Subject: Mecanum drive set for our parcel carts

Hello,

We run parcel halls and build our own low carts, which have to move sideways and turn on the spot between racks. We need a complete mecanum drive set: four driven wheels on a common base, ready to go under our body. We want 150 sets a year. We do our own repairs, so a worn wheel roller must be replaceable with hand keys without opening the gearing, and a damaged corner should be swapped within an hour.

Body and load together weigh from 60 kg empty to 400 kg full, with the centre of mass up to 220 mm above the floor. Top speed is 0.85 m/s. Our controller stops the cart at 1.5 m/s². The floors are up to 3 mm out of flat between the wheels, and all four must keep their grip, empty or full. Ramps go up to 10 degrees, taken in any direction, for at most 5 minutes in any 15; the rest is level running all shift. The cart must stay parked on the ramp without power, and staff must be able to release a dead cart and push it away.

The set may be at most 450 mm long, 460 mm wide and 170 mm high above the floor, and weigh at most 40 kg. The supply is our 48 V battery, for 1,600 W of drive power; commands come over CAN. The halls are dry, at up to 25 °C, and IP40 is enough.

Our body ends in upright brackets that bolt on fore and aft of each wheel unit. Each takes six M5 screws, in two rows 26 mm apart with 15 mm between screws, and two 4 mm dowels. We can place the brackets to suit you.

We are aiming at 6,000 euros a set. Please tell us what you would propose.

Regards,
Fleet engineering

The designer's answer:

## What 436 kg on a ramp asks of a wheel

The set may weigh 40 kg; I plan on 36 kg, so 436 kg moves. Each wheel unit carries 100 kg of body and load, 981 N.

- **Ramp:** 436 × 9.81 × sin 10° = 743 N. If the slope lies along the diagonal, only two wheels resist, each along its rollers: 743 / 2 × 0.707 × 0.0762 m = 20 N m. Rolling drag, taken as 3 N m a wheel on the level, is 157 N in all and brings this to 24 N m.
- **Side thrust:** taken as 0.73 of the wheel's load, it is 716 N at the tread, or 55 N m on the wheel.
- **Speed:** 0.85 m/s on a 152.4 mm wheel is 106 rpm.

## Fitting motor, gears and wheel into half of 460 mm

Half the width is 230 mm, and the wheel takes 80. That limit settles most of the layout.

| Choice | Taken | Alternative, and why it loses |
|---|---|---|
| Drive | Own servo, gears inside the wheel's hub | A catalogue 400 W servo with brake (about 130 mm) and a two-stage reducer (about 100) need 310 mm with the wheel |
| Gear position | In the hub | Inboard of the wheel, gears and bearings add 61 mm a side: about 535 mm wide |
| Floor contact | Each wheel on a vertical slide | A rocking axle gives three-point support, which on the ramp tips at 1.3 m/s², short of the 1.5 m/s² stop. On a 100 mm swing arm, 433 N of traction shifts the wheel load by 330 N |
| Base | A cross plate for each axle, joined by a centre plate | One aluminium plate under all eight gussets is about 1.3 kg lighter, but an axle could not come off whole |
| Frame | Milled | A die-casting tool, at perhaps 40,000 euros, adds 270 euros a set in the first year, and the faces still need machining |

The wheelbase is 250 mm. With the centre of mass at 220 mm, the rear wheels lift at 9.81 × 125 / 220 = 5.6 m/s² on the level.

## Eight rollers that carry and push

Each wheel has eight barrel rollers at 45 degrees, 82 mm long and 34 mm across. A polyurethane tread wraps a grooved steel core. Each end has a needle cup for the load across the roller and a thrust ball bearing for the push along it. The shaft is 12 mm thick between the cups, so that it tilts little in them.

Two side plates hold the shaft ends in pockets that open at the rim. The plates are 144 mm across, so their edges run only 4.2 mm above the floor, less what the tread yields. Sideways onto a ramp they scrape: 40 mm out from the tread's middle it has risen 40 × tan 10° = 7 mm.

## 25:1 inside a 68 mm bore

A 400 W motor at 2,650 rpm needs 25:1. In one stage, the ring's 50.4 mm pitch circle would leave a sun of 2.1 mm, so there are two stages of 5:1 in one 72-tooth ring. The ring is 66 mm outside and clears the hub by 1 mm all round.

A second-stage planet loads its pin with 33,000 / (3 × 15.75) = 700 N, or 1,400 N at peak; its needle cup bears 4,050 N. These pins are held at both ends, in a cage that is one piece with the output shaft.

The wheel hangs on two 30 × 47 × 9 angular contact bearings, back to back. Their middles lie 165.8 and 181.8 mm from the cart's centre line and the tread's middle at 167, so on average the weight falls between them. As each roller passes, the contact runs 59.2 × tan 22.5° = 24.5 mm to either side of that middle.

| Wheel axis | Needed | Given |
|---|---|---|
| Torque on the ramp | 24 N m | 33 rated, 66 peak (1.44 N m × 25 × 0.92) |
| Holding, two wheels | 743 N | 2 × 25 / (0.0762 × 0.707) = 930 N |
| Each wheel bearing | about 3 kN at worst, estimated | 7.7 kN |

The spring-applied brake gives 1 N m on the motor shaft, which the gears make 25.

## Four wheels on a floor that is not flat

Two 12 mm rods, 45 mm apart, are fixed in the slide carrier and run in bushes above and below. They leave 33 mm between them: room for a shaft, but not for gears.

The wheel's middle hangs 61.5 mm outboard of the rods, and the contact at most 86 mm: 981 × 0.086 = 84 N m. Side thrust makes it about 140 N m. With traction added, I estimate up to 1.8 kN on a lower bush. That is too much for a 12 mm ball bush, so the bushes are plain, PTFE-lined ones.

An empty cart needs soft springs and a full one stiff springs:

- Two coils give 35 N/mm, without preload, so they are made no longer than their 52 mm of room. At 60 kg a wheel sinks 147 / 35 = 4.2 mm. A 3 mm error takes a quarter of itself, 0.75 mm, from each slide. Diagonally, the arm against tilting is only 125 × 167 / 209 = 100 mm. In a stop diagonally down the ramp the uppermost wheel then keeps 147 × (cos 10° − (sin 10° + 1.5 / 9.81) × 220 / 100) = 39 N. The cart's lean takes 6 N of it, and 33 / 35 leaves 0.9 mm. Coils of 70 N/mm, preloaded by 1 mm, would leave 0.3 mm on the ramp and nothing in that stop.
- After 8 mm, about as far as an empty cart's lowest wheel sinks in that stop, polyurethane tubes inside the coils raise the rate to about 370 N/mm. The full load sinks 8 + (981 − 280) / 370 = 10 mm, and its lowest wheel in such a stop 12 mm.
- The 15 mm travel ends on rubber pads, at 280 + 7 × 370 = 2.9 kN.

## Keeping the wheels square

The milled frame carries the slide, and its end faces take your brackets. Two ribbed gussets join it to a 9.53 mm cross plate, which sees 79 MPa under 140 N m. Dowels locate each joint from frame to centre plate, one in a round hole and the other in a slot that points at it.

## Materials and processes at 150 sets

| Pieces | Material | Process, and what it asks |
|---|---|---|
| Cross plates; centre plate | 6061-T6; S235 | Laser cut flat; dowel holes milled in one set-up |
| Frame, top, bottom, gussets, motor cap, driver cover | 6061-T6 | Milled; inside corners rounded |
| Bush housings | 6061-T6 | Turned, then milled |
| Box cover | Stainless 304 | Laser cut, countersunk |
| Motor housing | 6061-T6 | Sawn from an extrusion, so one outline runs its full length; bored |
| Wheel plates; hub | 6061-T6; 7075-T6 | Turned, then milled |
| Slide carrier, bearing housing | C45 | Turned; carrier milled |
| Planets, second sun | 16MnCr5 | Hobbed, case hardened |
| Ring, planet carrier, motor shaft, output shaft, end washer | 42CrMo4 | Turned; teeth broached or hobbed |
| Rods, pins, roller shafts, bearing spacer | 100Cr6 | Turned, hardened, ground |
| Thrust pads; guard rings | Bronze; stainless 303 | Turned |
| Roller core; tread | 11SMnPb30; TPU | Turned; moulded on, which 4,800 a year can carry |
| Springs; spring aids; stop pads | Spring steel; TPU; NBR | Coiled; sawn tube; cut sheet |
| Driver board | FR4 | Six-layer circuit board |

All four modules share every piece except the wheel plates, which are left- or right-handed.

**Bought:** frameless motor sets, brakes, encoders, bearings, bushes, seals, connectors and fasteners. Motor and brake are not stock sizes, which is a supply risk: their makers must agree to sizes and delivery before release.

## Power and signals

A junction block on the centre plate takes the battery and feeds four fused outlets. One 7 mm cable with power, CAN and enable runs to each servo. It goes the long way round a corner, which gives slack for the travel. The driver board lies under a cover on the motor. Flat leads from brake and encoder reach it through a slot in the motor cap. Beneath your body the motors reach an estimated 85 °C, so each carries a hot-surface label on top, behind the driver.

To push a dead cart, a 48 V pack opens the brakes for as long as its button is held, as a full cart let go on the ramp pushes with 743 N. The pack's socket goes on the outside of your body, on a lead with two wires for each driver's brake terminals. Its eight poles keep the four brakes apart until the pack is plugged in. Pack, socket and lead come loose with the set, and are not in the model that follows.

## Building and repairing

Rotor, stator and brake go onto the slide carrier first, then gears, bearing housing, rods and springs. The frame drops over the rods and is closed by top, bottom and cover. Gussets and wheel follow. The modules are screwed to the cross plates from below.

- **Roller:** undo the M8 end screw and pull the wheel off. Slacken the outer plate, take out two M5 screws, and the roller slides out at the rim. The gears stay shut.
- **Corner:** unplug one cable and free the two brake wires, then undo eight M4 screws below and the body's M5 screws, and free the body's dowels.

## Check against the brief

| Target | Verdict |
|---|---|
| 60 to 400 kg | Sized for 100 kg a wheel on the level; on the ramp the lowest wheel carries over a third more, to be tested, as are tread and wheel-plate life |
| 0.85 m/s | Met straight and sideways: 106 rpm, which also turns the cart on the spot at 0.85 / (0.125 + 0.167) = 2.9 rad/s; missed along a diagonal: 0.6 m/s, and if you need more there, the motor must be wound for a higher speed |
| 3 mm floor error | Met: 0.75 mm needed; when empty, 4.2 available on the level and 0.9 in a stop diagonally down the ramp |
| 10° ramp, driving and parked | Met: 24 of 33 N m; 743 of 930 N; missed sideways and diagonally onto it |
| 5 minutes in 15, 25 °C hall | To be tested, as is level running all shift, which takes about 3 N m a wheel; case estimated at up to 85 °C |
| Stop at 1.5 m/s² | Met for tipping: driving straight, wheels lift at 5.6 level and 3.8 on the ramp, and diagonally down the ramp the first lifts at about 2.7, all less up to 0.5 for the cart's lean on its springs; there it needs a grip of about 0.6, to be tested; missed if the controllers fail, when the brakes alone stop the cart |
| 450 × 460 × 170 mm | Met: 402 × 414 × 152 |
| 40 kg | Estimated at 36; to be weighed |
| 48 V, 1,600 W, CAN | Met: 4 × 400 W |
| IP40 | To be tested |
| Body brackets | Met: each frame has, in both end faces, six M5 threads at 26 × 15 mm and two 4 mm dowel holes |
| Roller change with hand keys | Met: hexagon keys of 3 and 5 mm, and the gears stay shut |
| Corner within an hour | To be tested |
| Pushing a dead cart | Brakes open while the button of the 48 V pack is held; push force to be tested |
| 6,000 euros | Not costed; quotes for bought and machined pieces have to be added up first; laser-cut plates, common modules and no casting tools serve it |

Weak spots that stay open:

- Sideways, a ridge much above 3 mm meets the wheel plates. Do your carts cross any? Then wheel plates and rollers must change.
- The full load squeezes the tread by an estimated 10 to 18%. If its life proves too short, it must be harder or thicker.
- The body must leave 15 mm above wheels and rods for the travel. Can yours?

## Next steps

None of this is in the model that follows. Step 1 holds up its release, and so does 2 until you say yes.

1. If the controllers fail, the brakes alone stop the cart. A light one may then pitch by an estimated 10 degrees. Resistors on the centre plate must slow the motors before the brakes close, and drop out when a dead cart is pushed; their size has to be worked out for light and full carts on the ramp.
2. May your carts enter and leave ramps lengthwise only? Otherwise wheel plates and rollers must change.

design.py (build123d, millimetres) builds the pieces and their assembly, and ends with product, the parts list, where each made piece names the folder of its shop programs. Its other words: bodies: what moves as one, the first standing still; joins: how the copies of a body hold; joints: a tree, each at 0 in the pose drawn; stops: copies that meet at the end of a range; couples: gears, screws, belts and cables; rolls: how it runs on the floor; springs: their two ends; cables: drawn only; order: each copy with the way it comes from, and how far; show: about six seconds of the product at work; along: threaded on before the wire is fixed; carries: the load of its use; yearly: how many are made in a year; spec: the ratings, loads, sizes and flows of such a product; drives: what moves each axis; tools: tool points with their payload. Part 1 of 3:

FILE: design.py
"""Mecanum drive set: four sprung servo modules, as two axles on a centre plate."""

import math

from build123d import *


# A module's frame has its origin on the wheel's axis, in the middle of the axle: Y runs outward, Z up.
# Its axle frame, in which the round pieces lie, has z outward and y up. Sizes named _AT are measured outward.

# ---- Vehicle
WHEELBASE = 250
WHEEL_D, WHEEL_W = 152.4, 80
WHEEL_AT = 167  # the wheel's middle
TRAVEL = 15  # suspension
LEAD_IN, EDGE = 0.5, 0.3  # chamfers; the smaller clears a turned corner

# ---- Threads: pitch, clearance hole, counterbore
PITCH = {2.5: 0.45, 3: 0.5, 4: 0.7, 5: 0.8, 6: 1, 8: 1.25}
CLEAR = {2.5: 2.9, 3: 3.4, 4: 4.5, 5: 5.5, 8: 9}
COUNTERBORE = {3: 6, 4: 7.4}
CAP_HEAD = {2.5: 4.5, 3: 5.5, 4: 7}
SUNK_HEAD = 2.24  # ISO 10642 head, in diameters

# ---- Fits: play of a pilot, grip of a bearing's turning ring (k5), of a needle cup (N7) and of a planet's pin
PILOT_PLAY, SEAT_GRIP, CUP_GRIP, PIN_GRIP = 0.06, 0.008, 0.015, 0.02
SLIDE_PLAY, BOND = 0.02, 0.04  # round a bearing that slides in its seat, and round what is glued
DOWEL_L, DOWEL_IN, DOWEL_FIT, DOWEL_ROOM = 10, 6, 0.02, 1  # pressed so far into one piece, as much loose in the other, in holes that much deeper
DOWEL_SLOT, DOWEL_SLOT_PLAY, DOWEL_SLOT_LEAD = 1, 0.04, 30  # a joint has one round hole or pilot; its other dowels lie in slots that point at it, so much longer and wider, with a lead-in at that angle

# ---- Bearings, their shims (DIN 988) and lip seals: bore, outside, width
B688, B6802, B71906 = (8, 16, 5), (15, 24, 5), (30, 47, 9)
HK0608, HK0810, HK0910, F8_14 = (6, 10, 8), (8, 12, 10), (9, 13, 10), (8, 14, 4)
SHIM_T, OUTPUT_SHIM_T, SHIM_RIM = 1, 0.5, 3
ROLLER_SEAL, WIPER = (10, 14, 3), (12, 16, 3)
WAVE_WASHER, WAVE_WASHER_T = (12.8, 15.6, 0.9), 0.2  # at its working height; 1.88 free

# ---- Rollers
ROLLERS, ROLLER_ANGLE = 8, 45
ROLLER_L, ROLLER_D, ROLLER_END_D, ROLLER_END_R = 82, 34, 20.5, 1.5  # the barrel keeps the loaded wheel round, and runs on 6 past where the next one takes over
ROLLER_R = (WHEEL_D - ROLLER_D) / 2
ROLLER_END_GAP, ROLLER_END_PLAY = 1, 0.3  # to each plate, and between its thrust bearings
LUG_IN, LUG_OUT = ROLLER_L / 2 + ROLLER_END_GAP, 46.5  # the plate's two seats, along the roller from its middle
ROLLER_SHAFT_D, ROLLER_RACE_D, ROLLER_TIP_D = 12, HK0910[0], F8_14[0]  # thick between the needle cups, so that the full load tilts it in them by only 2 to 6 minutes of arc
ROLLER_SHAFT_L, ROLLER_THREAD = 2 * LUG_IN, 9  # M5 in each end
GUARD_D, GUARD_L, GUARD_FLOOR, GUARD_PLAY = ROLLER_SEAL[0], 7, 1.5, 0.04  # a cap on each end of the shaft: the seal runs on it, and it lies in the plate
GUARD_Z = LUG_IN + GUARD_FLOOR - GUARD_L
TREAD_LIP, TREAD_LIP_BORE = 1, 14.8  # the tread wraps round the core's ends
CORE_L, CORE_D, CORE_END_D, CORE_END_R, CORE_BORE = ROLLER_L - 2 * TREAD_LIP, 18.5, 15.8, 0.5, 12.5  # the full load squeezes the tread by 10 to 12%, near its ends by 13 to 18%
CORE_GROOVES, CORE_GROOVE_PITCH, CORE_GROOVE_W, CORE_GROOVE_D = 6, 8, 3, 16.5  # they key the tread against the drive's push
THRUST_SEAT_D, THRUST_WASHER_T, THRUST_Z = ROLLER_SEAL[1] + SLIDE_PLAY, 1.2, GUARD_Z - ROLLER_END_PLAY / 2 - F8_14[2]
CUP_SEAT_D, CUP_Z = HK0910[1] - CUP_GRIP, THRUST_Z - HK0910[2] - EDGE
RACE_Z, RACE_END = CUP_Z - LEAD_IN, THRUST_Z - LEAD_IN

# ---- Wheel plates and hub
PLATE_D, PLATE_T, PLATE_BORE, PLATE_EDGE = 144, 14, 68, 1
PLATE_IN = WHEEL_W / 2 - PLATE_T  # from the wheel's middle to a plate's inner face
ROLLER_POCKETS = ((32.5, 32), (28, 38), (25, LUG_IN), (GUARD_D + GUARD_PLAY, LUG_IN + GUARD_FLOOR + GUARD_PLAY / 2))  # width, and floor along the roller
HEAD_POCKET_W, POCKET_RUN, POCKET_REACH = 14, 15, 20  # the last two take the pockets out into the open
HEAD_POCKET_R = 2.3  # round that pocket's floor, at the root of the lug that carries the roller
HUB_D, HUB_SUNK, HUB_WAIST_D, HUB_WAIST_L = 84, 2, 82, 24  # the waist clears the rollers' bellies
HUB_SCREWS, HUB_SCREW_PCD, HUB_THREAD, HUB_SCREW_SUNK = 8, 77, 10, 4.5
HUB_DOWEL_D, HUB_DOWEL_ANGLE = 3, 67.5  # two clock each plate, so that the rollers' seats face each other
HUB_AT, HUB_L = WHEEL_AT - PLATE_IN - HUB_SUNK, 2 * (PLATE_IN + HUB_SUNK)
HUB_END = WHEEL_AT + WHEEL_W / 2 - HUB_AT
HUB_RECESS_D = 50
HUB_WEB, HUB_BOSS_D, HUB_BOSS_H = 13, 35.5, 1.5
KEY_W, KEY_H, KEY_L, KEY_SHAFT_DEPTH, KEY_HUB_DEPTH = 8, 7, 12, 4, 3.3  # DIN 6885 for a 30 mm bore
END_WASHER_D, END_WASHER_T = 40, 4.5  # the end screw, 10.9 at 24 N m, pulls 15 kN, which keeps the hub seated under 115 N m
END_BOSS_D, END_BOSS_H, END_RECESS_D = 19, 5, 19.5  # the washer's boss reaches into the shaft, and holds its stress to 390 MPa

# ---- Suspension box
BOX_AT, BOX_L, BOX_T, BOX_H = 81, 136, 41, 104
BOX_BELOW = 30  # its underside below the wheel's axis, with the wheel fully down
TOP_T, BOTTOM_T, COVER_T = 12, 7, 3.04
FRAME_Z, FRAME_H = BOTTOM_T - BOX_BELOW, BOX_H - TOP_T - BOTTOM_T
WALL_T, ROOM_W, RIB_W, RIB_SET_BACK, CORNER_R = 8, 80, 12, 3, 6.5
GAP = 2  # round everything that slides
ROD_Y, ROD_PITCH, ROD_D = 24.5, 45, 12
ROD_PLAY, ROD_GROOVE_D, ROD_GROOVE_W = 0.045, 11.3, 5.2  # f7 once it is chromed, and the groove for its set screw
BUSH, BUSH_OVERSIZE = (ROD_D, 14, 15), 0.04  # bore, outside, length; it is sold oversize for an H7 seat
LOWER_BUSH_L = BUSH[2] - WIPER[2]  # a wiper lies below it
BUSH_D, BUSH_L, BUSH_FLANGE_D, BUSH_FLANGE_T, BUSH_EAR_D, BUSH_SCREW_PITCH, BUSH_SUNK = 19, BUSH[2], 26, 5, 13, 25, 4  # its housing
BUSH_HEAD_SUNK, BUSH_PLAY, BUSH_BLEND = 3, 0.2, 3
ROD_TOP = BOX_H - BOX_BELOW + BUSH_FLANGE_T - BUSH_SUNK
ROD_L = ROD_TOP + BOX_BELOW + BUSH_FLANGE_T + TRAVEL
TOP_SCREW_X, TOP_SCREW_ROWS, TOP_SCREW_SUNK, TOP_EDGE = 57, (8, 21, 34), 5, 0.5
BOTTOM_SCREW_ROWS, BOTTOM_SCREW_SUNK, BOTTOM_WAIST = (12, 30), 4, 28
COVER_SCREW_X, COVER_SCREW_Z = 48, (-15, 55)
MOUNT_ROWS, MOUNT_Z, MOUNT_THREAD = (8, 34), (0, 15, 30), 9  # M5 for the vehicle, in both end faces
DOWEL_ROW, DOWEL_Z, DOWEL_D, DOWEL_DEPTH = 18, (24, 49), 4, 6  # for the vehicle's dowels
BOX_DOWEL_X = 48
FRAME_THREAD, COVER_THREAD = 9, 7
PAD_L, PAD_H, PAD_R = 26, 5, 1
SPRING_OD, SPRING_WIRE, SPRING_COILS, SPRING_PRELOAD = 28.5, 3.5, 5.6, 0  # 17.5 N/mm, which keeps a light vehicle on all four wheels; its free length is SPRING_L at most
AID_D, AID_BORE, AID_GAP = 19.05, 12.7, 8  # after that gap a polyurethane spring inside each coil adds 168 N/mm, and damps; the full load sinks 10

# ---- Gussets and plates
GUSSET_X, GUSSET_W, GUSSET_H, GUSSET_L = 46.5, 34, 64, 50
GUSSET_UPRIGHT, GUSSET_FOOT, GUSSET_RIB, GUSSET_R = 13, 10, 11, 2.5
GUSSET_HOLE_PITCH, GUSSET_HOLE_Z, GUSSET_HOLE_Y, GUSSET_SCREW_SUNK = 23, (22.5, 52.5), (22, 44), 4.5
CENTRE_DOWEL_Y = 70  # dowels from box to gusset, cross plate and centre plate keep the four wheels square
CROSS_L, CROSS_W, CROSS_T = BOX_L, 2 * BOX_AT - 1, 9.53
CENTRE_L, CENTRE_T, SHEET_R, SHEET_HOLE = WHEELBASE + 40, 4.76, 3, 4.8
GUSSET_OUTLINE = [(0, 0), (0, GUSSET_H), (-GUSSET_UPRIGHT, GUSSET_H), (-GUSSET_L, GUSSET_FOOT), (-GUSSET_L, 0)]

# ---- Servo
MOTOR_W, MOTOR_CORNER, MOTOR_AT, MOTOR_CAP_L, MOTOR_L, CAP_ROUND = 54, 6, 3, 10, 72, 3
SIDE_SEAM_Y, SIDE_SEAM_W, NECK_SEAM_AT, NECK_SEAM_W, SEAM_DEPTH = 16, 1, 62, 1.6, 0.4  # along both sides, and across the top behind the driver
NECK_PLUG_AT, NECK_PLUG_D, NECK_PLUG_H, NECK_PLUG_IN = 77, 5, 1, 1.5  # it shuts the hole through which the stator is glued
HOUSING_AT = MOTOR_AT + MOTOR_CAP_L
CARRIER_AT = HOUSING_AT + MOTOR_L
STATOR_D, STATOR_BORE, STACK_L, WINDING_H, STATOR_RIM, STATOR_SLOTS = 50, 35, 48, 4, 1.6, 18
ROTOR_D, ROTOR_BORE, ROTOR_L, ROTOR_POLES = 33.8, 26, STACK_L + 4, 20
MOTOR_SPIGOT_H, MOTOR_SPIGOT_D, WINDING_ROOM_D = 2, STATOR_D + BOND - 0.1, 48
STACK_PLAY = 0.5  # between the spigot and the stack, whose length varies by a sheet
STACK_AT = CARRIER_AT - MOTOR_SPIGOT_H - STACK_PLAY - STACK_L
ROTOR_AT = STACK_AT - (ROTOR_L - STACK_L) / 2
CHAMBER_D, CHAMBER_L, MID_WALL_T, MID_LIP_D, CAP_FLOOR = 49, 12.5, 4, 14, 1.5
MID_BOSS_D, MID_BOSS_H, REAR_LEAD_IN = 20, 2, 0.7  # the boss pilots the brake; the lead-in is wider than the air gap
MID_WALL_AT = HOUSING_AT + CHAMBER_L
WAVE_WASHER_AT = MID_WALL_AT + MID_WALL_T - B688[2]
REAR_BEARING_AT = WAVE_WASHER_AT + WAVE_WASHER[2]
TIE_PITCH, TIE_SUNK = 41.6, 6.5
BRAKE_D, BRAKE_L, BRAKE_BORE, BRAKE_PCD, BRAKE_DISC_D, BRAKE_DISC_T, BRAKE_FLANGE_T, BRAKE_FLAT = 48, 16, 16, 42, 36, 4, 2.3, 3.3
ENCODER_D, ENCODER_T, ENCODER_POST_H, MAGNET_D, MAGNET_H, MAGNET_SUNK, MAGNET_GAP = 47, 1, 1, 4, 2, 0.5, 2.4
ENCODER_AT = MID_WALL_AT - BRAKE_L - ENCODER_POST_H - ENCODER_T
SHAFT_AT = ENCODER_AT + ENCODER_T + MAGNET_GAP + MAGNET_H - MAGNET_SUNK  # the magnet stands clear of the steel
LEAD_SLOT_W, CAP_SLOT_AT, VENT_DEPTH = 14, 3, 6  # the way for the leads of brake and encoder
BRAKE_FLAT_L = MID_WALL_AT - MID_BOSS_H - SHAFT_AT
SOCKET_BLOCK, SOCKET_BLOCK_Y, SOCKET_FLOOR_Y = (20, 4), 16.5, 17.3  # the winding ends in sockets, potted on its end turns, and has no flying leads
PHASE_AT = STACK_AT - WINDING_H - SOCKET_BLOCK[1] / 2
PHASE_SLOT, PHASE_SLOT_R, PHASE_SLOT_DEPTH = (20.2, 4.4), 1.6, 11  # it reaches down into the mid wall, where it takes the block and so clocks the stator
HEADER_DEPTH, HEADER_COLLAR, HEADER_PLAY, HEADER_REACH = 2, 1, 0.2, 9  # its pins reach so far under the housing's top
VENT_D, VENT_HOLE, VENT_AT, NAME_PLATE, NAME_PLATE_AT, STICK_T = 11, 3, 19, (20, 13), 26, 0.4
RATING_PLATE, RATING_PLATE_AT = (24, 22), 46  # dark, beside the name plate
HOT_LABEL, HOT_LABEL_AT = (24, 10), 68.5  # on top, between the neck's seam and its plug

# ---- Driver
DRIVER_W, DRIVER_L, DRIVER_H, DRIVER_WALL, DRIVER_ROOF, DRIVER_R, DRIVER_EDGE = MOTOR_W - 2 * MOTOR_CORNER, 55, 7.4, 1.5, 1.2, 1.7, 0.5
DRIVER_AT = MOTOR_AT + DRIVER_L / 2  # the middle of cover and board; their y runs inward
BOARD_W, BOARD_L, BOARD_T, BOARD_LIFT, BOARD_R, BOARD_HOLE = 38, 51, 1.6, 2, 2, 2.7
BOARD_SEAT = BOARD_LIFT + BOARD_T - 0.3  # the cover's rim stays clear of the housing, so its screws clamp the board
SPACER, SPACER_SEAT_D = (BOARD_HOLE, 5, BOARD_LIFT + (SPACER_SUNK := 0.5)), 5.2
POWER_PIN_X, POWER_PIN_HOLE, PIN_TAIL, PHASE_HOLE, THERMISTOR_HOLE = 6, 2, 0.8, 1.8, 0.8
NOTCH_W, NOTCH_L, NOTCH_R = 7, 5, 1  # the leads of brake and encoder come up through the board's edge
CONNECTOR_X, CONNECTOR_Y, CONNECTOR_H, CONNECTOR_L, BRAKE_CONNECTOR_W, ENCODER_CONNECTOR_W = 11, 21.5, 1.6, 3, 4.5, 6.5  # their sockets on its top
DRIVER_SCREW_X, DRIVER_SCREW_Y, DRIVER_BOSS_D, DRIVER_THREAD = 15.5, (13, -21.5), 5, 9
GROOVES, GROOVE_PITCH, GROOVE_W, GROOVE_L, GROOVE_DEPTH, GROOVE_Y = 8, 3.5, 1.6, 4, 0.5, -4
SOCKET, SOCKET_R, SOCKET_DEPTH, POWER_SOCKET_Y, SERVICE_SOCKET_Y = (17, 7, 4.4), 1.6, 3.4, 16, -21
TERMINAL, TERMINAL_Y, BUTTON, BUTTON_PITCH = (26, 21, 4.4), -4, (5.5, 7, 3), (8.5, 10.5)
WINDOW_PLAY, WINDOW_R = 0.6, 1.6
POWER_WINDOW_PLAY, DRIVER_HOLE = 0.1, 3.1  # the power socket pilots the cover, which floats on its screws and then props the socket against the cable's pull
PLUG, PLUG_PLAY, CABLE_D = (21, 13, 10), 0.1, 7
LATCH_W, LATCH_H, LATCH_T, LATCH_DEPTH, LATCH_BARB, LATCH_ROOM, LATCH_ROOT = 4, 1, 1, 1.5, 0.35, 0.7, 8
LATCH_OVERTRAVEL = 0.3  # the barbs pass their catches by so much before the plug bottoms
GAP_FILLER, GAP_FILLER_Y = (25, 22, BOARD_LIFT), -13  # it flows round the power stage and wets the board's copper: 0.9 K/W to the housing
COVER_PAD, COVER_PAD_X = (4, 25, 0.5), 15.9  # under the cover's grooves, on each bank of capacitors, which lead the planes' heat up; they squeeze it to 0.4
JUNCTION, JUNCTION_EAR, JUNCTION_SCREW_PITCH, OUTLET_PITCH, OUTLET = (36, 100, 24), (14, 124, 3.5), 113, (14, 36), (11, 4)

# ---- Slide carrier
FLANGE_T, CARRIER_W, CARRIER_L, CARRIER_BORE = 5, 74, 31, 20
CARRIER_UNDER, SPRING_SEAT = FRAME_Z + PAD_H, 10
SET_SCREW_Y = (CARRIER_UNDER + SPRING_SEAT) / 2
ROD_GROOVE_Z = ROD_L - ROD_TOP + SET_SCREW_Y
WINDING_RECESS, GEAR_FLANGE_T, PIN_ROOM_D = 3, 4, 47
ROD_IN_CARRIER = BOX_AT + ROD_Y - CARRIER_AT
SPRING_L = FRAME_Z + FRAME_H - SPRING_SEAT
AID_L = ROD_TOP - BUSH_L - SPRING_SEAT - AID_GAP
RIB_Z = MOTOR_W / 2 + TRAVEL + PAD_H

# ---- Two planetary stages of 5:1
MODULE, PRESSURE_ANGLE, BACKLASH = 0.7, 20, 0.05
SUN_TEETH, PLANET_TEETH, PLANETS = 18, 27, 3
RING_TEETH = SUN_TEETH + 2 * PLANET_TEETH
STAGE_RATIO = 1 + RING_TEETH / SUN_TEETH
PLANET_R = MODULE * (SUN_TEETH + PLANET_TEETH) / 2
SUN_D, PLANET_D = MODULE * (SUN_TEETH + 2), MODULE * (PLANET_TEETH + 2)
GEAR_W, OUTPUT_GEAR_W = HK0608[2], HK0810[2]  # an output planet takes 700 N rated and 1400 N peak; its cup bears 4050 N, and lasts 15000 h
END_PLAY, PLANET_PLAY = 0.5, 0.1  # the second at each of a planet's faces, to its pin's head and to its shim
RING_D, RING_PILOT_D, RING_PILOT_H, RING_SCREWS, RING_SCREW_R, RING_THREAD = 66, 53, 1.5, 6, 29.6, 5
RING_RECESS = RING_PILOT_H + 0.3  # deeper than the pilots, so that the ring seats on its flanges alone
RING_AT = CARRIER_AT + FLANGE_T + CARRIER_L + GEAR_FLANGE_T
DISC_D, DISC_T = 44, 4.5
CAGE_D, CAGE_BORE, CHEEK_T, OUTPUT_DISC_T = 46, 15, 3.5, 4.5  # the output shaft ends in a cage, whose cheek and disc hold each pin at both ends
CAGE_WINDOW, CAGE_WINDOW_R = (24, OUTPUT_GEAR_W + 2 * (PLANET_PLAY + OUTPUT_SHIM_T)), 3.2
CAGE_L = CHEEK_T + CAGE_WINDOW[1]
PIN_HEAD_T, PIN_HEAD_RIM, PIN_SHOULDER, PIN_IN, OUTPUT_PIN_IN = 1, 1.5, 0.5, 4, 3.2  # each is pressed in up to its shoulder
PIN_HOLE_D, OUTPUT_PIN_HOLE_D = HK0608[0] - 2 * PIN_SHOULDER, HK0810[0] - 2 * PIN_SHOULDER
CHEEK_HOLE_D, PIN_HOLE_DEPTH = 8.5, OUTPUT_PIN_IN + 0.6  # the race passes through the cheek untouched; at the peak a seat bears 35 MPa
SUN_SEAT_D, SUN_SPLINE_D = 11.9, 13  # the second sun's own teeth, shortened up to a shoulder, are its spline in the first carrier
THRUST_PAD_T, THRUST_PAD_HOLE, THRUST_PAD_IN, SUN_FLOAT = 0.9, 4, 3, 0.2  # it floats so much each way between two bronze pads
RING_DOWEL_D, RING_DOWEL_ANGLE = 3, -30  # it takes the ring's torque off the screws
STAGE_1_AT = RING_AT + RING_PILOT_H + END_PLAY
DISC_AT = STAGE_1_AT + GEAR_W + PLANET_PLAY + SHIM_T
OUTPUT_AT = DISC_AT + DISC_T + END_PLAY + CAGE_L
STAGE_2_AT = OUTPUT_AT - (CAGE_WINDOW[1] + OUTPUT_GEAR_W) / 2
SUN_L = STAGE_2_AT + OUTPUT_GEAR_W - DISC_AT
OUTPUT_PAD_AT = DISC_AT + SUN_L + SUN_FLOAT + THRUST_PAD_T
NOSE_AT = OUTPUT_AT + END_PLAY + RING_PILOT_H
RING_L = NOSE_AT - RING_AT
SHOULDER_D, SHOULDER_H = 35, 1
BEARING_GAP, SEAL, SEAL_SUNK, SPACER_PLAY = 7, (SHOULDER_D, 42, 4), 0.5, 0.03
BEARINGS_AT = (first := OUTPUT_AT + OUTPUT_DISC_T + SHOULDER_H, first + B71906[2] + BEARING_GAP)
WEB_AT = BEARINGS_AT[1] + B71906[2]
NOSE_D, NOSE_FLANGE_T, NOSE_L = 52, 8.2, WEB_AT - NOSE_AT
OUTPUT_L, OUTPUT_THREAD = WEB_AT + HUB_WEB - END_PLAY - OUTPUT_AT, 18
KEY_AT = OUTPUT_AT + OUTPUT_L - KEY_L
FRONT_BEARING_AT = CARRIER_AT + WINDING_RECESS
SHAFT_L, SHAFT_NECK_D, SHAFT_COLLAR_D, SHAFT_COLLAR_H = STAGE_1_AT + GEAR_W - SHAFT_AT, 10, 28, 1.5
PHASE_X, THERMISTOR_X = (-4.5, 0, 4.5), (-8.6, 8.6)
HEADER_PINS = [(x, PHASE_HOLE) for x in PHASE_X] + [(x, THERMISTOR_HOLE) for x in THERMISTOR_X]  # where, and its hole in the board
FLAT_LEAD_T, FLAT_LEAD_X, FLAT_LEAD_R = 1, 1, 3
FLAT_LEADS = [("yellow rubber", 1, BRAKE_D, MID_WALL_AT - BRAKE_L + 0.6), ("grey rubber", -1, ENCODER_D, ENCODER_AT + ENCODER_T / 2)]  # finish, side, the rim that it leaves, and where
MOTOR_ARCH = (MOTOR_W + 2 * GAP, MOTOR_W / 2 + TRAVEL + GAP)  # the slots that they rise in: width, top
GEAR_ARCH = (RING_D + 2 * GAP, RING_D / 2 + TRAVEL + GAP)

# ---- Screws: thread, length, head
SCREWS = {"Junction screw": (4, 8, "cap"), "Axle screw": (4, 16, "button"), "Chassis screw": (4, 20, "button"), "Gusset screw": (4, 16, "cap"), "Top screw": (4, 14, "cap"),
          "Bottom screw": (4, 10, "cap"), "Cover screw": (3, 8, "sunk"), "Bush screw": (3, 8, "cap"), "Rod screw": (5, 8, "set"), "Tie screw": (4, 80, "cap"),
          "Brake screw": (2.5, 22, "cap"), "Driver screw": (2.5, 12, "button"), "Reducer screw": (4, 45, "cap"), "End screw": (8, 25, "sunk"), "Hub screw": (4, 16, "cap"),
          "Roller screw": (5, 12, "button")}

LOW = (Align.CENTER, Align.CENTER, Align.MIN)
HIGH = (Align.CENTER, Align.CENTER, Align.MAX)
SIDES = (1, -1)

# ---- Outlines of the turned pieces: (diameter, z) or (diameter, z, chamfer), once round the half section
PLATE_OUTLINE = [(HUB_D + PILOT_PLAY, 0, LEAD_IN), (PLATE_D, 0, PLATE_EDGE), (PLATE_D, PLATE_T, PLATE_EDGE), (PLATE_BORE, PLATE_T, LEAD_IN), (PLATE_BORE, HUB_SUNK, EDGE), (HUB_D + PILOT_PLAY, HUB_SUNK)]
HUB_OUTLINE = [(PLATE_BORE, 0, LEAD_IN), (HUB_D, 0, LEAD_IN), (HUB_D, HUB_L, LEAD_IN), (PLATE_BORE - 0.2, HUB_L), (PLATE_BORE - 0.2, HUB_END, LEAD_IN), (HUB_RECESS_D, HUB_END, 1.5),
               (HUB_RECESS_D, WEB_AT - HUB_AT + HUB_WEB), (B71906[0], WEB_AT - HUB_AT + HUB_WEB, LEAD_IN), (B71906[0], WEB_AT - HUB_AT, LEAD_IN), (HUB_BOSS_D, WEB_AT - HUB_AT),
               (HUB_BOSS_D, WEB_AT - HUB_AT + HUB_BOSS_H), (PLATE_BORE, WEB_AT - HUB_AT + HUB_BOSS_H)]
END_WASHER_OUTLINE = [(CLEAR[8], -END_BOSS_H), (END_BOSS_D, -END_BOSS_H, LEAD_IN), (END_BOSS_D, 0), (END_WASHER_D, 0, LEAD_IN), (END_WASHER_D, END_WASHER_T, 1), (8 * SUNK_HEAD, END_WASHER_T),
                      (CLEAR[8], END_WASHER_T - (8 * SUNK_HEAD - CLEAR[8]) / 2)]
CORE_SEATS = [(CORE_BORE, CUP_Z), (CUP_SEAT_D, CUP_Z), (CUP_SEAT_D, THRUST_Z - LEAD_IN), (CUP_SEAT_D + EDGE, THRUST_Z), (THRUST_SEAT_D, THRUST_Z),
              (THRUST_SEAT_D, CORE_L / 2 - EDGE), (THRUST_SEAT_D + 2 * EDGE, CORE_L / 2), (0, CORE_L / 2)]
CORE_BORE_OUTLINE = CORE_SEATS + [(d, -z, *edge) for d, z, *edge in reversed(CORE_SEATS)]
GUARD_OUTLINE = [(ROLLER_TIP_D + SLIDE_PLAY, 0), (GUARD_D, 0, EDGE), (GUARD_D, GUARD_L, EDGE), (CLEAR[5], GUARD_L), (CLEAR[5], GUARD_L - GUARD_FLOOR), (ROLLER_TIP_D + SLIDE_PLAY, GUARD_L - GUARD_FLOOR)]
ROLLER_SHAFT_END = [(ROLLER_SHAFT_D, RACE_Z - (ROLLER_SHAFT_D - ROLLER_RACE_D) / 2), (ROLLER_RACE_D, RACE_Z), (ROLLER_RACE_D, RACE_END), (ROLLER_TIP_D, THRUST_Z),
                    (ROLLER_TIP_D, ROLLER_SHAFT_L / 2, EDGE), (0, ROLLER_SHAFT_L / 2)]
ROLLER_SHAFT_OUTLINE = ROLLER_SHAFT_END + [(d, -z, *edge) for d, z, *edge in reversed(ROLLER_SHAFT_END)]
ROD_OUTLINE = [(0, 0), (ROD_D - ROD_PLAY, 0, LEAD_IN), (ROD_D - ROD_PLAY, ROD_L, LEAD_IN), (0, ROD_L)]
BUSH_HOUSING_OUTLINE = [(BUSH[1], BUSH_FLANGE_T - BUSH_L, LEAD_IN), (BUSH_D - PILOT_PLAY, BUSH_FLANGE_T - BUSH_L, LEAD_IN), (BUSH_D - PILOT_PLAY, 0), (BUSH[1], 0)]
OUTPUT_OUTLINE = [(0, OUTPUT_PAD_AT - OUTPUT_AT), (CAGE_BORE, OUTPUT_PAD_AT - OUTPUT_AT), (CAGE_BORE, -CAGE_L, EDGE), (CAGE_D, -CAGE_L, LEAD_IN), (CAGE_D, OUTPUT_DISC_T, LEAD_IN),
                  (SHOULDER_D, OUTPUT_DISC_T), (SHOULDER_D, OUTPUT_DISC_T + SHOULDER_H), (B71906[0] + SEAT_GRIP, OUTPUT_DISC_T + SHOULDER_H),
                  (B71906[0] + SEAT_GRIP, WEB_AT - OUTPUT_AT - LEAD_IN), (B71906[0] - PILOT_PLAY, WEB_AT - OUTPUT_AT), (B71906[0] - PILOT_PLAY, OUTPUT_L, 1),
                  (END_RECESS_D, OUTPUT_L), (END_RECESS_D, OUTPUT_L - END_BOSS_H), (0, OUTPUT_L - END_BOSS_H)]
NOSE_OUTLINE = [(B71906[1], -RING_PILOT_H, LEAD_IN), (RING_PILOT_D - PILOT_PLAY, -RING_PILOT_H, LEAD_IN), (RING_PILOT_D - PILOT_PLAY, 0), (RING_D, 0), (RING_D, NOSE_FLANGE_T, LEAD_IN), (NOSE_D, NOSE_FLANGE_T),
                (NOSE_D, NOSE_L, LEAD_IN), (B71906[1], NOSE_L, LEAD_IN), (B71906[1], NOSE_L - B71906[2]), (SEAL[1], NOSE_L - B71906[2], LEAD_IN), (SEAL[1], NOSE_L - B71906[2] - BEARING_GAP), (B71906[1], NOSE_L - B71906[2] - BEARING_GAP)]
RING_TIP_D = MODULE * (RING_TEETH - 2) + 0.2  # tips shortened to clear the planets' roots
RING_OUTLINE = [(RING_PILOT_D, 0, EDGE), (RING_D, 0), (RING_D, RING_L), (RING_PILOT_D, RING_L, EDGE), (RING_PILOT_D, RING_L - RING_RECESS), (RING_TIP_D, RING_L - RING_RECESS, LEAD_IN),
                (RING_TIP_D, RING_RECESS), (RING_PILOT_D, RING_RECESS)]
DISC_OUTLINE = [(SUN_SEAT_D, 0), (DISC_D, 0, LEAD_IN), (DISC_D, DISC_T, LEAD_IN), (SUN_SEAT_D, DISC_T)]
THRUST_PAD_OUTLINE = [(0, -THRUST_PAD_T), (SUN_SPLINE_D, -THRUST_PAD_T), (SUN_SPLINE_D, 0), (THRUST_PAD_HOLE - BOND, 0), (THRUST_PAD_HOLE - BOND, THRUST_PAD_IN, EDGE), (0, THRUST_PAD_IN)]
SPACER_OUTLINE = [(B71906[0] + SPACER_PLAY, 0), (SHOULDER_D, 0, EDGE), (SHOULDER_D, BEARING_GAP), (B71906[0] + SPACER_PLAY, BEARING_GAP)]
SHAFT_OUTLINE = [(d, at - SHAFT_AT, *edge) for d, at, *edge in [
    (0, SHAFT_AT), (B688[0] - PILOT_PLAY, SHAFT_AT, LEAD_IN), (B688[0] - PILOT_PLAY, REAR_BEARING_AT - LEAD_IN),  # the brake's seat
    (B688[0] + SEAT_GRIP, REAR_BEARING_AT - LEAD_IN), (B688[0] + SEAT_GRIP, REAR_BEARING_AT + B688[2]), (10.4, REAR_BEARING_AT + B688[2]), (10.4, ROTOR_AT - SHAFT_COLLAR_H),  # rear journal and shoulder
    (SHAFT_COLLAR_D, ROTOR_AT - SHAFT_COLLAR_H), (SHAFT_COLLAR_D, ROTOR_AT), (ROTOR_BORE - BOND, ROTOR_AT), (ROTOR_BORE - BOND, ROTOR_AT + ROTOR_L, LEAD_IN),  # the rotor's seat
    (17.5, ROTOR_AT + ROTOR_L), (17.5, FRONT_BEARING_AT), (B6802[0] + SEAT_GRIP, FRONT_BEARING_AT), (B6802[0] + SEAT_GRIP, FRONT_BEARING_AT + B6802[2] + LEAD_IN, LEAD_IN),  # shoulder and front journal
    (SHAFT_NECK_D, FRONT_BEARING_AT + B6802[2] + LEAD_IN), (SHAFT_NECK_D, STAGE_1_AT), (SUN_D, STAGE_1_AT), (SUN_D, STAGE_1_AT + GEAR_W, LEAD_IN), (0, STAGE_1_AT + GEAR_W)]]  # neck and first sun
PIN_HEAD_D, PIN_RACE_L = HK0608[1] + 2 * PIN_HEAD_RIM, GEAR_W + 2 * PLANET_PLAY + SHIM_T
FIRST_PIN_OUTLINE = [(0, -PIN_RACE_L - PIN_HEAD_T), (PIN_HEAD_D, -PIN_RACE_L - PIN_HEAD_T), (PIN_HEAD_D, -PIN_RACE_L), (HK0608[0], -PIN_RACE_L), (HK0608[0], 0),  # head and needle race
                     (PIN_HOLE_D + PIN_GRIP, 0), (PIN_HOLE_D + PIN_GRIP, PIN_IN, EDGE), (0, PIN_IN)]  # spigot
SECOND_PIN_OUTLINE = [(0, -CAGE_L), (CHEEK_HOLE_D + PIN_GRIP, -CAGE_L), (CHEEK_HOLE_D + PIN_GRIP, -CAGE_WINDOW[1] - EDGE), (HK0810[0], -CAGE_WINDOW[1]), (HK0810[0], 0),  # the cheek's seat and needle race
                      (OUTPUT_PIN_HOLE_D + PIN_GRIP, 0), (OUTPUT_PIN_HOLE_D + PIN_GRIP, OUTPUT_PIN_IN, EDGE), (0, OUTPUT_PIN_IN)]  # spigot

# ---- Hole patterns, in each piece's own coordinates
RODS = [(s * ROD_PITCH / 2, ROD_Y) for s in SIDES]
EAR_HOLES = [(s * BUSH_SCREW_PITCH / 2, 0) for s in SIDES]
BUSH_SCREWS = [(x + u, y) for x, y in RODS for u, _ in EAR_HOLES]
BOX_DOWELS = [(s * BOX_DOWEL_X, TOP_SCREW_ROWS[1]) for s in SIDES]
TOP_SCREWS = [(s * TOP_SCREW_X, y) for s in SIDES for y in TOP_SCREW_ROWS] + [(0, y) for y in TOP_SCREW_ROWS[::2]]
BOTTOM_SCREWS = [(s * TOP_SCREW_X, y) for s in SIDES for y in BOTTOM_SCREW_ROWS]
COVER_SCREWS = [(s * COVER_SCREW_X, z) for s in SIDES for z in COVER_SCREW_Z]
UPRIGHT_HOLES = [(s * GUSSET_HOLE_PITCH / 2, z) for s in SIDES for z in GUSSET_HOLE_Z]
FOOT_HOLES = [(s * GUSSET_HOLE_PITCH / 2, -y) for s in SIDES for y in GUSSET_HOLE_Y]
GUSSET_SCREWS = [(s * GUSSET_X + x, z - BOX_BELOW) for s in SIDES for x, z in UPRIGHT_HOLES]
CROSS_HOLES = [(s * GUSSET_X + x, t * (BOX_AT + y)) for s in SIDES for t in SIDES for x, y in FOOT_HOLES]
CHASSIS_HOLES = [(s * WHEELBASE / 2 + x, y) for s in SIDES for x, y in CROSS_HOLES]
CENTRE_HOLES = [(x, y) for x, y in CHASSIS_HOLES if abs(x) < WHEELBASE / 2]
UPRIGHT_DOWELS, FOOT_DOWEL = [(0, z) for z in GUSSET_HOLE_Z], (0, -sum(GUSSET_HOLE_Y) / 2)
GUSSET_DOWELS = [(s * GUSSET_X, z - BOX_BELOW) for s in SIDES for _, z in UPRIGHT_DOWELS]
CROSS_DOWELS, CROSS_SLOTS = ([(s * t * GUSSET_X, t * (BOX_AT + FOOT_DOWEL[1])) for t in SIDES] for s in SIDES)  # a round hole and a slot for each module
AXLE_DOWELS = [(0, s * CENTRE_DOWEL_Y) for s in SIDES]
CENTRE_DOWELS, CENTRE_SLOTS = ([(s * WHEELBASE / 2, s * y) for s in SIDES] for _, y in AXLE_DOWELS)  # and for each axle
JUNCTION_SCREWS = [(0, s * JUNCTION_SCREW_PITCH / 2) for s in SIDES]
TIES = [(s * TIE_PITCH / 2, t * TIE_PITCH / 2) for s in SIDES for t in SIDES]
DRIVER_SCREWS = [(s * DRIVER_SCREW_X, y) for s in SIDES for y in DRIVER_SCREW_Y]
WINDOWS = [(POWER_SOCKET_Y, SOCKET, POWER_WINDOW_PLAY), (SERVICE_SOCKET_Y, SOCKET, WINDOW_PLAY), (TERMINAL_Y, TERMINAL, WINDOW_PLAY)]


def polar(radius, angle):
    return radius * math.cos(math.radians(angle)), radius * math.sin(math.radians(angle))


def circle_of(radius, count, start=0):
    return [polar(radius, start + k * 360 / count) for k in range(count)]


HUB_HOLES = circle_of(HUB_SCREW_PCD / 2, HUB_SCREWS)
HUB_DOWELS = [polar(HUB_SCREW_PCD / 2, s * HUB_DOWEL_ANGLE) for s in SIDES]
RING_HOLES = circle_of(RING_SCREW_R, RING_SCREWS)
RING_DOWEL = polar(RING_SCREW_R, RING_DOWEL_ANGLE)
PIN_HOLES = circle_of(PLANET_R, PLANETS)
BRAKE_HOLES = circle_of(BRAKE_PCD / 2, 3, -90)


# ---------------------------------------------------------------- sketches and features
def corners(outline):
    """The (radius, z) points of an outline, with its chamfers worked in."""
    points = [Vector(p[0] / 2, p[1]) for p in outline]
    result = []
    for k, (point, given) in enumerate(zip(points, outline)):
        neighbours = (points[k - 1], points[(k + 1) % len(points)])
        result += [point + (other - point).normalized() * given[2] for other in neighbours] if len(given) > 2 else [point]
    return [(p.X, p.Y) for p in result]


def half_section(outline):
    with BuildSketch(Plane.XZ) as section:
        with BuildLine():
            Polyline(corners(outline), close=True)
        make_face()
    return section.sketch


def barrel_section(middle_d, end_d, length, end_r):
    with BuildSketch(Plane.XZ) as section:
        with BuildLine():
            arc = ThreePointArc((end_d / 2, -length / 2), (middle_d / 2, 0), (end_d / 2, length / 2))
            Polyline(arc @ 1, (0, length / 2), (0, -length / 2), arc @ 0)
        make_face()
        fillet(section.vertices().group_by(Axis.X)[-1], end_r)
    return section.sketch


def core_section():
    """A roller core's outside, with the grooves that key the tread."""
    barrel = Plane.XZ.to_local_coords(barrel_section(CORE_D, CORE_END_D, CORE_L, CORE_END_R))
    with BuildSketch(Plane.XZ) as section:
        add(barrel)
        with Locations((CORE_GROOVE_D / 2, 0)):
            with GridLocations(0, CORE_GROOVE_PITCH, 1, CORE_GROOVES):
                Rectangle(CORE_D, CORE_GROOVE_W, align=(Align.MIN, Align.CENTER), mode=Mode.SUBTRACT)
    return section.sketch


def flank(teeth, root_d, tip_d, thinner, steps):
    """(radius, half the tooth's angle) up an involute flank, for a tooth that is so much thinner at its pitch circle."""
    pitch_r = MODULE * teeth / 2
    base_r = pitch_r * math.cos(math.radians(PRESSURE_ANGLE))
    involute = lambda r: math.tan(math.acos(base_r / r)) - math.acos(base_r / r)
    start = max(base_r, root_d / 2)
    radii = [start + (tip_d / 2 - start) * k / steps for k in range(steps + 1)]
    return [(r, math.degrees((math.pi * MODULE / 2 - thinner) / 2 / pitch_r + involute(pitch_r) - involute(r))) for r in radii]


def gear_form(teeth, thinner=BACKLASH):
    """Teeth, root and tip diameter and thinning of a hobbed gear."""
    return teeth, MODULE * (teeth - 2.5), MODULE * (teeth + 2), thinner


RING_FORM = (RING_TEETH, RING_TIP_D, MODULE * (RING_TEETH + 2.5), -BACKLASH)  # the room inside the ring
SUN_SEAT_FORM = (SUN_TEETH, SUN_SEAT_D, SUN_SPLINE_D + 0.2, -BACKLASH)  # and in the first carrier


def gear_sketch(teeth, root_d, tip_d, thinner):
    """An involute gear with a tooth on +X."""
    points = flank(teeth, root_d, tip_d, thinner, 2)
    (foot_r, foot), (_, tip) = points[0], points[-1]
    with BuildLine() as tooth:
        for side in SIDES:
            ThreePointArc([polar(r, side * half) for r, half in points])
            if foot_r > root_d / 2:
                Line(polar(root_d / 2, side * foot), polar(foot_r, side * foot))
        Line(polar(tip_d / 2, -tip), polar(tip_d / 2, tip))
        Line(polar(root_d / 2, foot), polar(root_d / 2, 360 / teeth - foot))
    with BuildSketch() as gear:
        make_face([Rot(0, 0, k * 360 / teeth) * edge for k in range(teeth) for edge in tooth.edges()])
    return gear.sketch


def tooth_lead_in(tip_d, z, way):
    """What a lead-in takes off the teeth's ends at z; way: 1 if the teeth lie above it."""
    return half_section([(tip_d - 2 * LEAD_IN, z), (tip_d + 2 * LEAD_IN, z), (tip_d + 2 * LEAD_IN, z + way * 2 * LEAD_IN)])


def motor_sketch():
    with BuildSketch() as square:
        Rectangle(MOTOR_W, MOTOR_W)
        chamfer(square.vertices(), MOTOR_CORNER)
    return square.sketch


def oval_sketch(play=0):
    """A bush housing's flange: a round middle and two ears."""
    with BuildSketch() as oval:
        Circle(BUSH_FLANGE_D / 2 + play)
        with GridLocations(BUSH_SCREW_PITCH, 0, 2, 1):
            Circle(BUSH_EAR_D / 2 + play)
        fillet([v for v in oval.vertices() if abs(math.hypot(v.X, v.Y) - BUSH_FLANGE_D / 2 - play) < 0.01 and abs(v.Y) > 1], BUSH_BLEND - play)
    return oval.sketch


def drilled_depth(d, depth):
    """How deep the tap drill goes under a blind thread."""
    return depth + 3 * PITCH[d]


def blind_hole(d, depth):
    """At the current locations, a drilled hole with its point."""
    point = d / 2 / math.tan(math.radians(70))
    Cylinder(d / 2, depth, align=HIGH, mode=Mode.SUBTRACT)
    with Locations((0, 0, -depth)):
        Cone(0, d / 2, point, align=HIGH, mode=Mode.SUBTRACT)


def tapped_hole(d, depth):
    """At the current locations, a blind metric thread."""
    Cylinder(d / 2, depth, align=HIGH, mode=Mode.SUBTRACT)
    blind_hole(d - PITCH[d], drilled_depth(d, depth))


def dowel_seat(d, pressed):
    """Diameter and depth of the hole that a dowel is pressed into, or of the one that slips over it."""
    return (d - DOWEL_FIT, DOWEL_IN + DOWEL_ROOM) if pressed else (d + DOWEL_FIT, DOWEL_L - DOWEL_IN + DOWEL_ROOM)


def dowel_hole(d, pressed):
    size, depth = dowel_seat(d, pressed)
    blind_hole(size, depth)
    if not pressed:
        seat(size, EDGE, EDGE)


def dowel_slot_sketch(d):
    with BuildSketch() as slot:
        SlotCenterToCenter(DOWEL_SLOT, d + DOWEL_SLOT_PLAY)
    return slot.sketch


def dowel_slot(d, way, depth=DOWEL_L - DOWEL_IN + DOWEL_ROOM):
    """What a slot for a dowel takes from a face, with its lead-in; way: the angle of its length."""
    outline = Rot(0, 0, way) * dowel_slot_sketch(d)
    with BuildPart() as room:
        extrude(outline, depth, dir=DOWN)
        extrude(Pos(0, 0, -LEAD_IN) * outline, LEAD_IN, taper=-DOWEL_SLOT_LEAD)
    return room.part


def seat(d, depth, lead_in=LEAD_IN):
    """At the current locations, a flat-bottomed bore with a lead-in."""
    Cylinder(d / 2, depth, align=HIGH, mode=Mode.SUBTRACT)
    Cone(d / 2, d / 2 + lead_in, lead_in, align=HIGH, mode=Mode.SUBTRACT)


def roller_plane(hand, k):
    """Roller k in its wheel: z along its shaft, x away from the wheel's axis. hand: 1 right, -1 left."""
    across, along = polar(1, ROLLER_ANGLE)
    return Plane(Rot(0, 0, k * 360 / ROLLERS) * Plane((ROLLER_R, 0, 0), (1, 0, 0), (0, hand * across, along)).location)


def facing(x=0, y=0, z=0, way=(0, 0, 1)):
    """A place whose z points the given way, out of the face."""
    return Plane((x, y, z), z_dir=way).location


def at(z, points=((0, 0),), flip=False):
    """Places at that height, upside down if flipped."""
    return [Pos(x, y, z) * Rot(180 * flip, 0, 0) for x, y in points]


DOWN, OUTWARD, INWARD = (0, 0, -1), (0, 1, 0), (0, -1, 0)


# ---------------------------------------------------------------- wheel
def roller_seats():
    """What is cut from a right-hand plate for one roller: its stepped pocket and that of its screw's head, both open toward the rim, and the screw's hole."""
    roller = Plane(Pos(0, 0, -PLATE_IN) * roller_plane(1, 0).location)
    with BuildPart() as seats:
        for width, floor, way in [(*pocket, -1) for pocket in ROLLER_POCKETS] + [(HEAD_POCKET_W, LUG_OUT, 1)]:
            with BuildSketch(roller.offset(floor)):
                SlotCenterPoint((POCKET_RUN / 2, 0), (0, 0), width)
            extrude(amount=way * POCKET_REACH)
        fillet(seats.faces().sort_by_distance(roller.offset(LUG_OUT).origin)[0].edges(), HEAD_POCKET_R)
        with Locations(roller.offset(LUG_OUT)):
            Cylinder(CLEAR[5] / 2, LUG_OUT - LUG_IN, align=HIGH)
    return seats.part


def make_right_wheel_plate():
    seats = roller_seats()
    with BuildPart() as plate:
        revolve(half_section(PLATE_OUTLINE), Axis.Z)
        with PolarLocations(0, ROLLERS):
            add(seats, mode=Mode.SUBTRACT)
        with Locations([(x, y, PLATE_T) for x, y in HUB_HOLES]):
            CounterBoreHole(CLEAR[4] / 2, COUNTERBORE[4] / 2, HUB_SCREW_SUNK, PLATE_T)
        for s, place in zip(SIDES, at(HUB_SUNK, HUB_DOWELS, flip=True)):
            add(place * dowel_slot(HUB_DOWEL_D, -s * HUB_DOWEL_ANGLE), mode=Mode.SUBTRACT)
    return plate.part


def make_left_wheel_plate():
    right = make_right_wheel_plate()
    with BuildPart() as plate:
        add(mirror(right, Plane.XZ, mode=Mode.PRIVATE))
    return plate.part


def make_hub():
    with BuildPart() as hub:
        revolve(half_section(HUB_OUTLINE), Axis.Z)
        with BuildSketch(Plane.XZ):
            with Locations((HUB_WAIST_D / 2, HUB_L / 2)):
                Rectangle(HUB_D, HUB_WAIST_L, align=(Align.MIN, Align.CENTER))
        revolve(axis=Axis.Z, mode=Mode.SUBTRACT)
        with BuildSketch():
            Rectangle(B71906[0] / 2 + KEY_HUB_DEPTH, KEY_W, align=(Align.MIN, Align.CENTER))
        extrude(amount=HUB_END, mode=Mode.SUBTRACT)
        with Locations([facing(x, y, 0, DOWN) for x, y in HUB_HOLES] + [facing(x, y, HUB_L) for x, y in HUB_HOLES]):
            tapped_hole(4, HUB_THREAD)
        with Locations([facing(x, y, 0, DOWN) for x, y in HUB_DOWELS] + [facing(x, y, HUB_L) for x, y in HUB_DOWELS]):
            dowel_hole(HUB_DOWEL_D, pressed=True)
    return hub.part


def make_end_washer():
    with BuildPart() as washer:
        revolve(half_section(END_WASHER_OUTLINE), Axis.Z)
    return washer.part


def make_roller_core():
    with BuildPart() as core:
        revolve(core_section(), Axis.Z)
        revolve(half_section(CORE_BORE_OUTLINE), Axis.Z, mode=Mode.SUBTRACT)
    return core.part

def make_roller_tread():
    with BuildPart() as tread:
        revolve(barrel_section(ROLLER_D, ROLLER_END_D, ROLLER_L, ROLLER_END_R), Axis.Z)
        revolve(core_section(), Axis.Z, mode=Mode.SUBTRACT)
        Hole(TREAD_LIP_BORE / 2)
    return tread.part


def make_roller_shaft():
    with BuildPart() as shaft:
        revolve(half_section(ROLLER_SHAFT_OUTLINE), Axis.Z)
        with Locations(facing(z=ROLLER_SHAFT_L / 2), facing(z=-ROLLER_SHAFT_L / 2, way=DOWN)):
            tapped_hole(5, ROLLER_THREAD)
    return shaft.part


def make_guard_ring():
    with BuildPart() as ring:
        revolve(half_section(GUARD_OUTLINE), Axis.Z)
    return ring.part


# ---------------------------------------------------------------- reducer
def cage_window_sketch():
    """The window through which an output planet goes in."""
    with BuildSketch(Plane.YZ) as window:
        RectangleRounded(*CAGE_WINDOW, CAGE_WINDOW_R, align=(Align.CENTER, Align.MAX))
    return window.sketch


def make_output_shaft():
    """The disc's face, on which the pins' shoulders seat, lies on z = 0."""
    with BuildPart() as shaft:
        revolve(half_section(OUTPUT_OUTLINE), Axis.Z)
        for k in range(PLANETS):
            extrude(Rot(0, 0, k * 360 / PLANETS) * cage_window_sketch(), CAGE_D, dir=(*polar(1, k * 360 / PLANETS), 0), mode=Mode.SUBTRACT)
        with Locations(PIN_HOLES):
            Cylinder(OUTPUT_PIN_HOLE_D / 2, PIN_HOLE_DEPTH, align=LOW, mode=Mode.SUBTRACT)
        with Locations([facing(x, y, -CAGE_L, DOWN) for x, y in PIN_HOLES]):
            seat(CHEEK_HOLE_D, CHEEK_T, EDGE)
        with Locations(facing(0, 0, OUTPUT_PAD_AT - OUTPUT_AT, DOWN)):
            blind_hole(THRUST_PAD_HOLE, THRUST_PAD_IN + END_PLAY)
        with BuildSketch(Plane.YZ.offset(B71906[0] / 2 - KEY_SHAFT_DEPTH)):
            with Locations((0, OUTPUT_L)):
                SlotCenterToCenter(2 * KEY_L, KEY_W, rotation=90)
        extrude(amount=KEY_H, mode=Mode.SUBTRACT)
        with Locations((0, 0, OUTPUT_L - END_BOSS_H)):
            tapped_hole(8, OUTPUT_THREAD)
    return shaft.part


def make_bearing_housing():
    with BuildPart() as housing:
        revolve(half_section(NOSE_OUTLINE), Axis.Z)
        with Locations(RING_HOLES):
            Hole(CLEAR[4] / 2)
    return housing.part


def make_ring_gear():
    with BuildPart() as ring:
        revolve(half_section(RING_OUTLINE), Axis.Z)
        extrude(gear_sketch(*RING_FORM), RING_L, dir=(0, 0, 1), mode=Mode.SUBTRACT)
        with Locations(RING_HOLES):
            Hole(CLEAR[4] / 2)
        add(Pos(*RING_DOWEL) * Rot(180, 0, 0) * dowel_slot(RING_DOWEL_D, -RING_DOWEL_ANGLE), mode=Mode.SUBTRACT)
    return ring.part


def planet_on(cup):
    """A planet as wide as its needle cup."""
    _, outside, width = cup
    with BuildPart() as planet:
        extrude(gear_sketch(*gear_form(PLANET_TEETH)), width, dir=(0, 0, 1))
        for z, way in ((0, 1), (width, -1)):
            revolve(tooth_lead_in(PLANET_D, z, way), Axis.Z, mode=Mode.SUBTRACT)
        with Locations((0, 0, width)):
            seat(outside - CUP_GRIP, width, EDGE)
    return planet.part


def make_planet():
    return planet_on(HK0608)


def make_output_planet():
    return planet_on(HK0810)


def make_first_stage_pin():
    with BuildPart() as pin:
        revolve(half_section(FIRST_PIN_OUTLINE), Axis.Z)
    return pin.part


def make_second_stage_pin():
    with BuildPart() as pin:
        revolve(half_section(SECOND_PIN_OUTLINE), Axis.Z)
    return pin.part


def make_thrust_pad():
    with BuildPart() as pad:
        revolve(half_section(THRUST_PAD_OUTLINE), Axis.Z)
    return pad.part


def make_sun_gear():
    with BuildPart() as sun:
        extrude(gear_sketch(*gear_form(SUN_TEETH)), SUN_L, dir=(0, 0, 1))
        revolve(half_section([(SUN_SPLINE_D - 2 * EDGE, 0), (SUN_D + 1, 0), (SUN_D + 1, DISC_T), (SUN_SPLINE_D, DISC_T), (SUN_SPLINE_D, EDGE)]), Axis.Z, mode=Mode.SUBTRACT)  # the spline
        revolve(tooth_lead_in(SUN_D, SUN_L, -1), Axis.Z, mode=Mode.SUBTRACT)
        with Locations(facing(way=DOWN)):
            blind_hole(THRUST_PAD_HOLE, THRUST_PAD_IN + END_PLAY)
    return sun.part


def make_bearing_spacer():
    """Between the wheel bearings' inner rings, so that the end screw's pull goes round the balls; the seal runs on it."""
    with BuildPart() as spacer:
        revolve(half_section(SPACER_OUTLINE), Axis.Z)
    return spacer.part


def make_planet_carrier():
    with BuildPart() as disc:
        revolve(half_section(DISC_OUTLINE), Axis.Z)
        extrude(gear_sketch(*SUN_SEAT_FORM), DISC_T, dir=(0, 0, 1), mode=Mode.SUBTRACT)
        with Locations(PIN_HOLES):
            Hole(PIN_HOLE_D / 2)
    return disc.part


# ---------------------------------------------------------------- servo
def make_motor_shaft():
    with BuildPart() as shaft:
        revolve(half_section(SHAFT_OUTLINE), Axis.Z)
        with Locations((0, 0, SHAFT_L)):
            Cylinder(SUN_D, GEAR_W, align=HIGH, mode=Mode.SUBTRACT)
        extrude(Pos(0, 0, SHAFT_L) * gear_sketch(*gear_form(SUN_TEETH)), GEAR_W, dir=DOWN)  # the first sun
        revolve(tooth_lead_in(SUN_D, SHAFT_L, -1), Axis.Z, mode=Mode.SUBTRACT)
        with Locations((BRAKE_FLAT, 0, 0)):
            Box(B688[0], B688[0], BRAKE_FLAT_L, align=(Align.MIN, Align.CENTER, Align.MIN), mode=Mode.SUBTRACT)  # drives the brake disc
        Cylinder((MAGNET_D + BOND) / 2, MAGNET_SUNK, align=LOW, mode=Mode.SUBTRACT)
    return shaft.part


def housing_sketch():
    """The extrusion's outside."""
    with BuildSketch() as section:
        add(motor_sketch())
        with Locations([(s * MOTOR_W / 2, SIDE_SEAM_Y) for s in SIDES]):
            Rectangle(2 * SEAM_DEPTH, SIDE_SEAM_W, mode=Mode.SUBTRACT)
    return section.sketch


def phase_slot_sketch():
    with BuildSketch(Plane.XZ.offset(-MOTOR_W / 2)) as slot:
        with Locations((0, PHASE_AT - HOUSING_AT)):
            RectangleRounded(*PHASE_SLOT, PHASE_SLOT_R)
    return slot.sketch


def make_motor_housing():
    with BuildPart() as housing:
        extrude(housing_sketch(), MOTOR_L)
        with Locations((0, 0, MOTOR_L)):
            seat(STATOR_D + BOND, CARRIER_AT - STACK_AT)
            Cylinder(WINDING_ROOM_D / 2, MOTOR_L - CHAMBER_L - MID_WALL_T, align=HIGH, mode=Mode.SUBTRACT)
        Cylinder(CHAMBER_D / 2, CHAMBER_L, align=LOW, mode=Mode.SUBTRACT)
        with Locations((0, 0, CHAMBER_L)):
            Cylinder(MID_BOSS_D / 2, MID_BOSS_H, align=HIGH)
        with Locations((0, 0, CHAMBER_L + MID_WALL_T)):
            seat(B688[1] + SLIDE_PLAY, B688[2], REAR_LEAD_IN)
        Hole(MID_LIP_D / 2)
        with Locations(TIES):
            Hole(CLEAR[4] / 2)
        with Locations([(x, y, CHAMBER_L) for x, y in BRAKE_HOLES]):
            Cylinder(2.5 / 2, MID_WALL_T, align=LOW, mode=Mode.SUBTRACT)  # M2.5, through
        with Locations([facing(x, MOTOR_W / 2, DRIVER_AT - y - HOUSING_AT, OUTWARD) for x, y in DRIVER_SCREWS]):
            Cylinder(2.5 / 2, DRIVER_THREAD, align=HIGH, mode=Mode.SUBTRACT)  # M2.5, through
            Cylinder(SPACER_SEAT_D / 2, SPACER_SUNK, align=HIGH, mode=Mode.SUBTRACT)
        extrude(phase_slot_sketch(), PHASE_SLOT_DEPTH, dir=INWARD, mode=Mode.SUBTRACT)
        with Locations(facing(MOTOR_W / 2, 0, VENT_AT - HOUSING_AT, (1, 0, 0)), facing(0, MOTOR_W / 2, NECK_PLUG_AT - HOUSING_AT, OUTWARD)):
            Cylinder(VENT_HOLE / 2, VENT_DEPTH, align=HIGH, mode=Mode.SUBTRACT)
        with Locations((0, MOTOR_W / 2, NECK_SEAM_AT - HOUSING_AT)):
            Box(MOTOR_W, 2 * SEAM_DEPTH, NECK_SEAM_W, mode=Mode.SUBTRACT)
    return housing.part
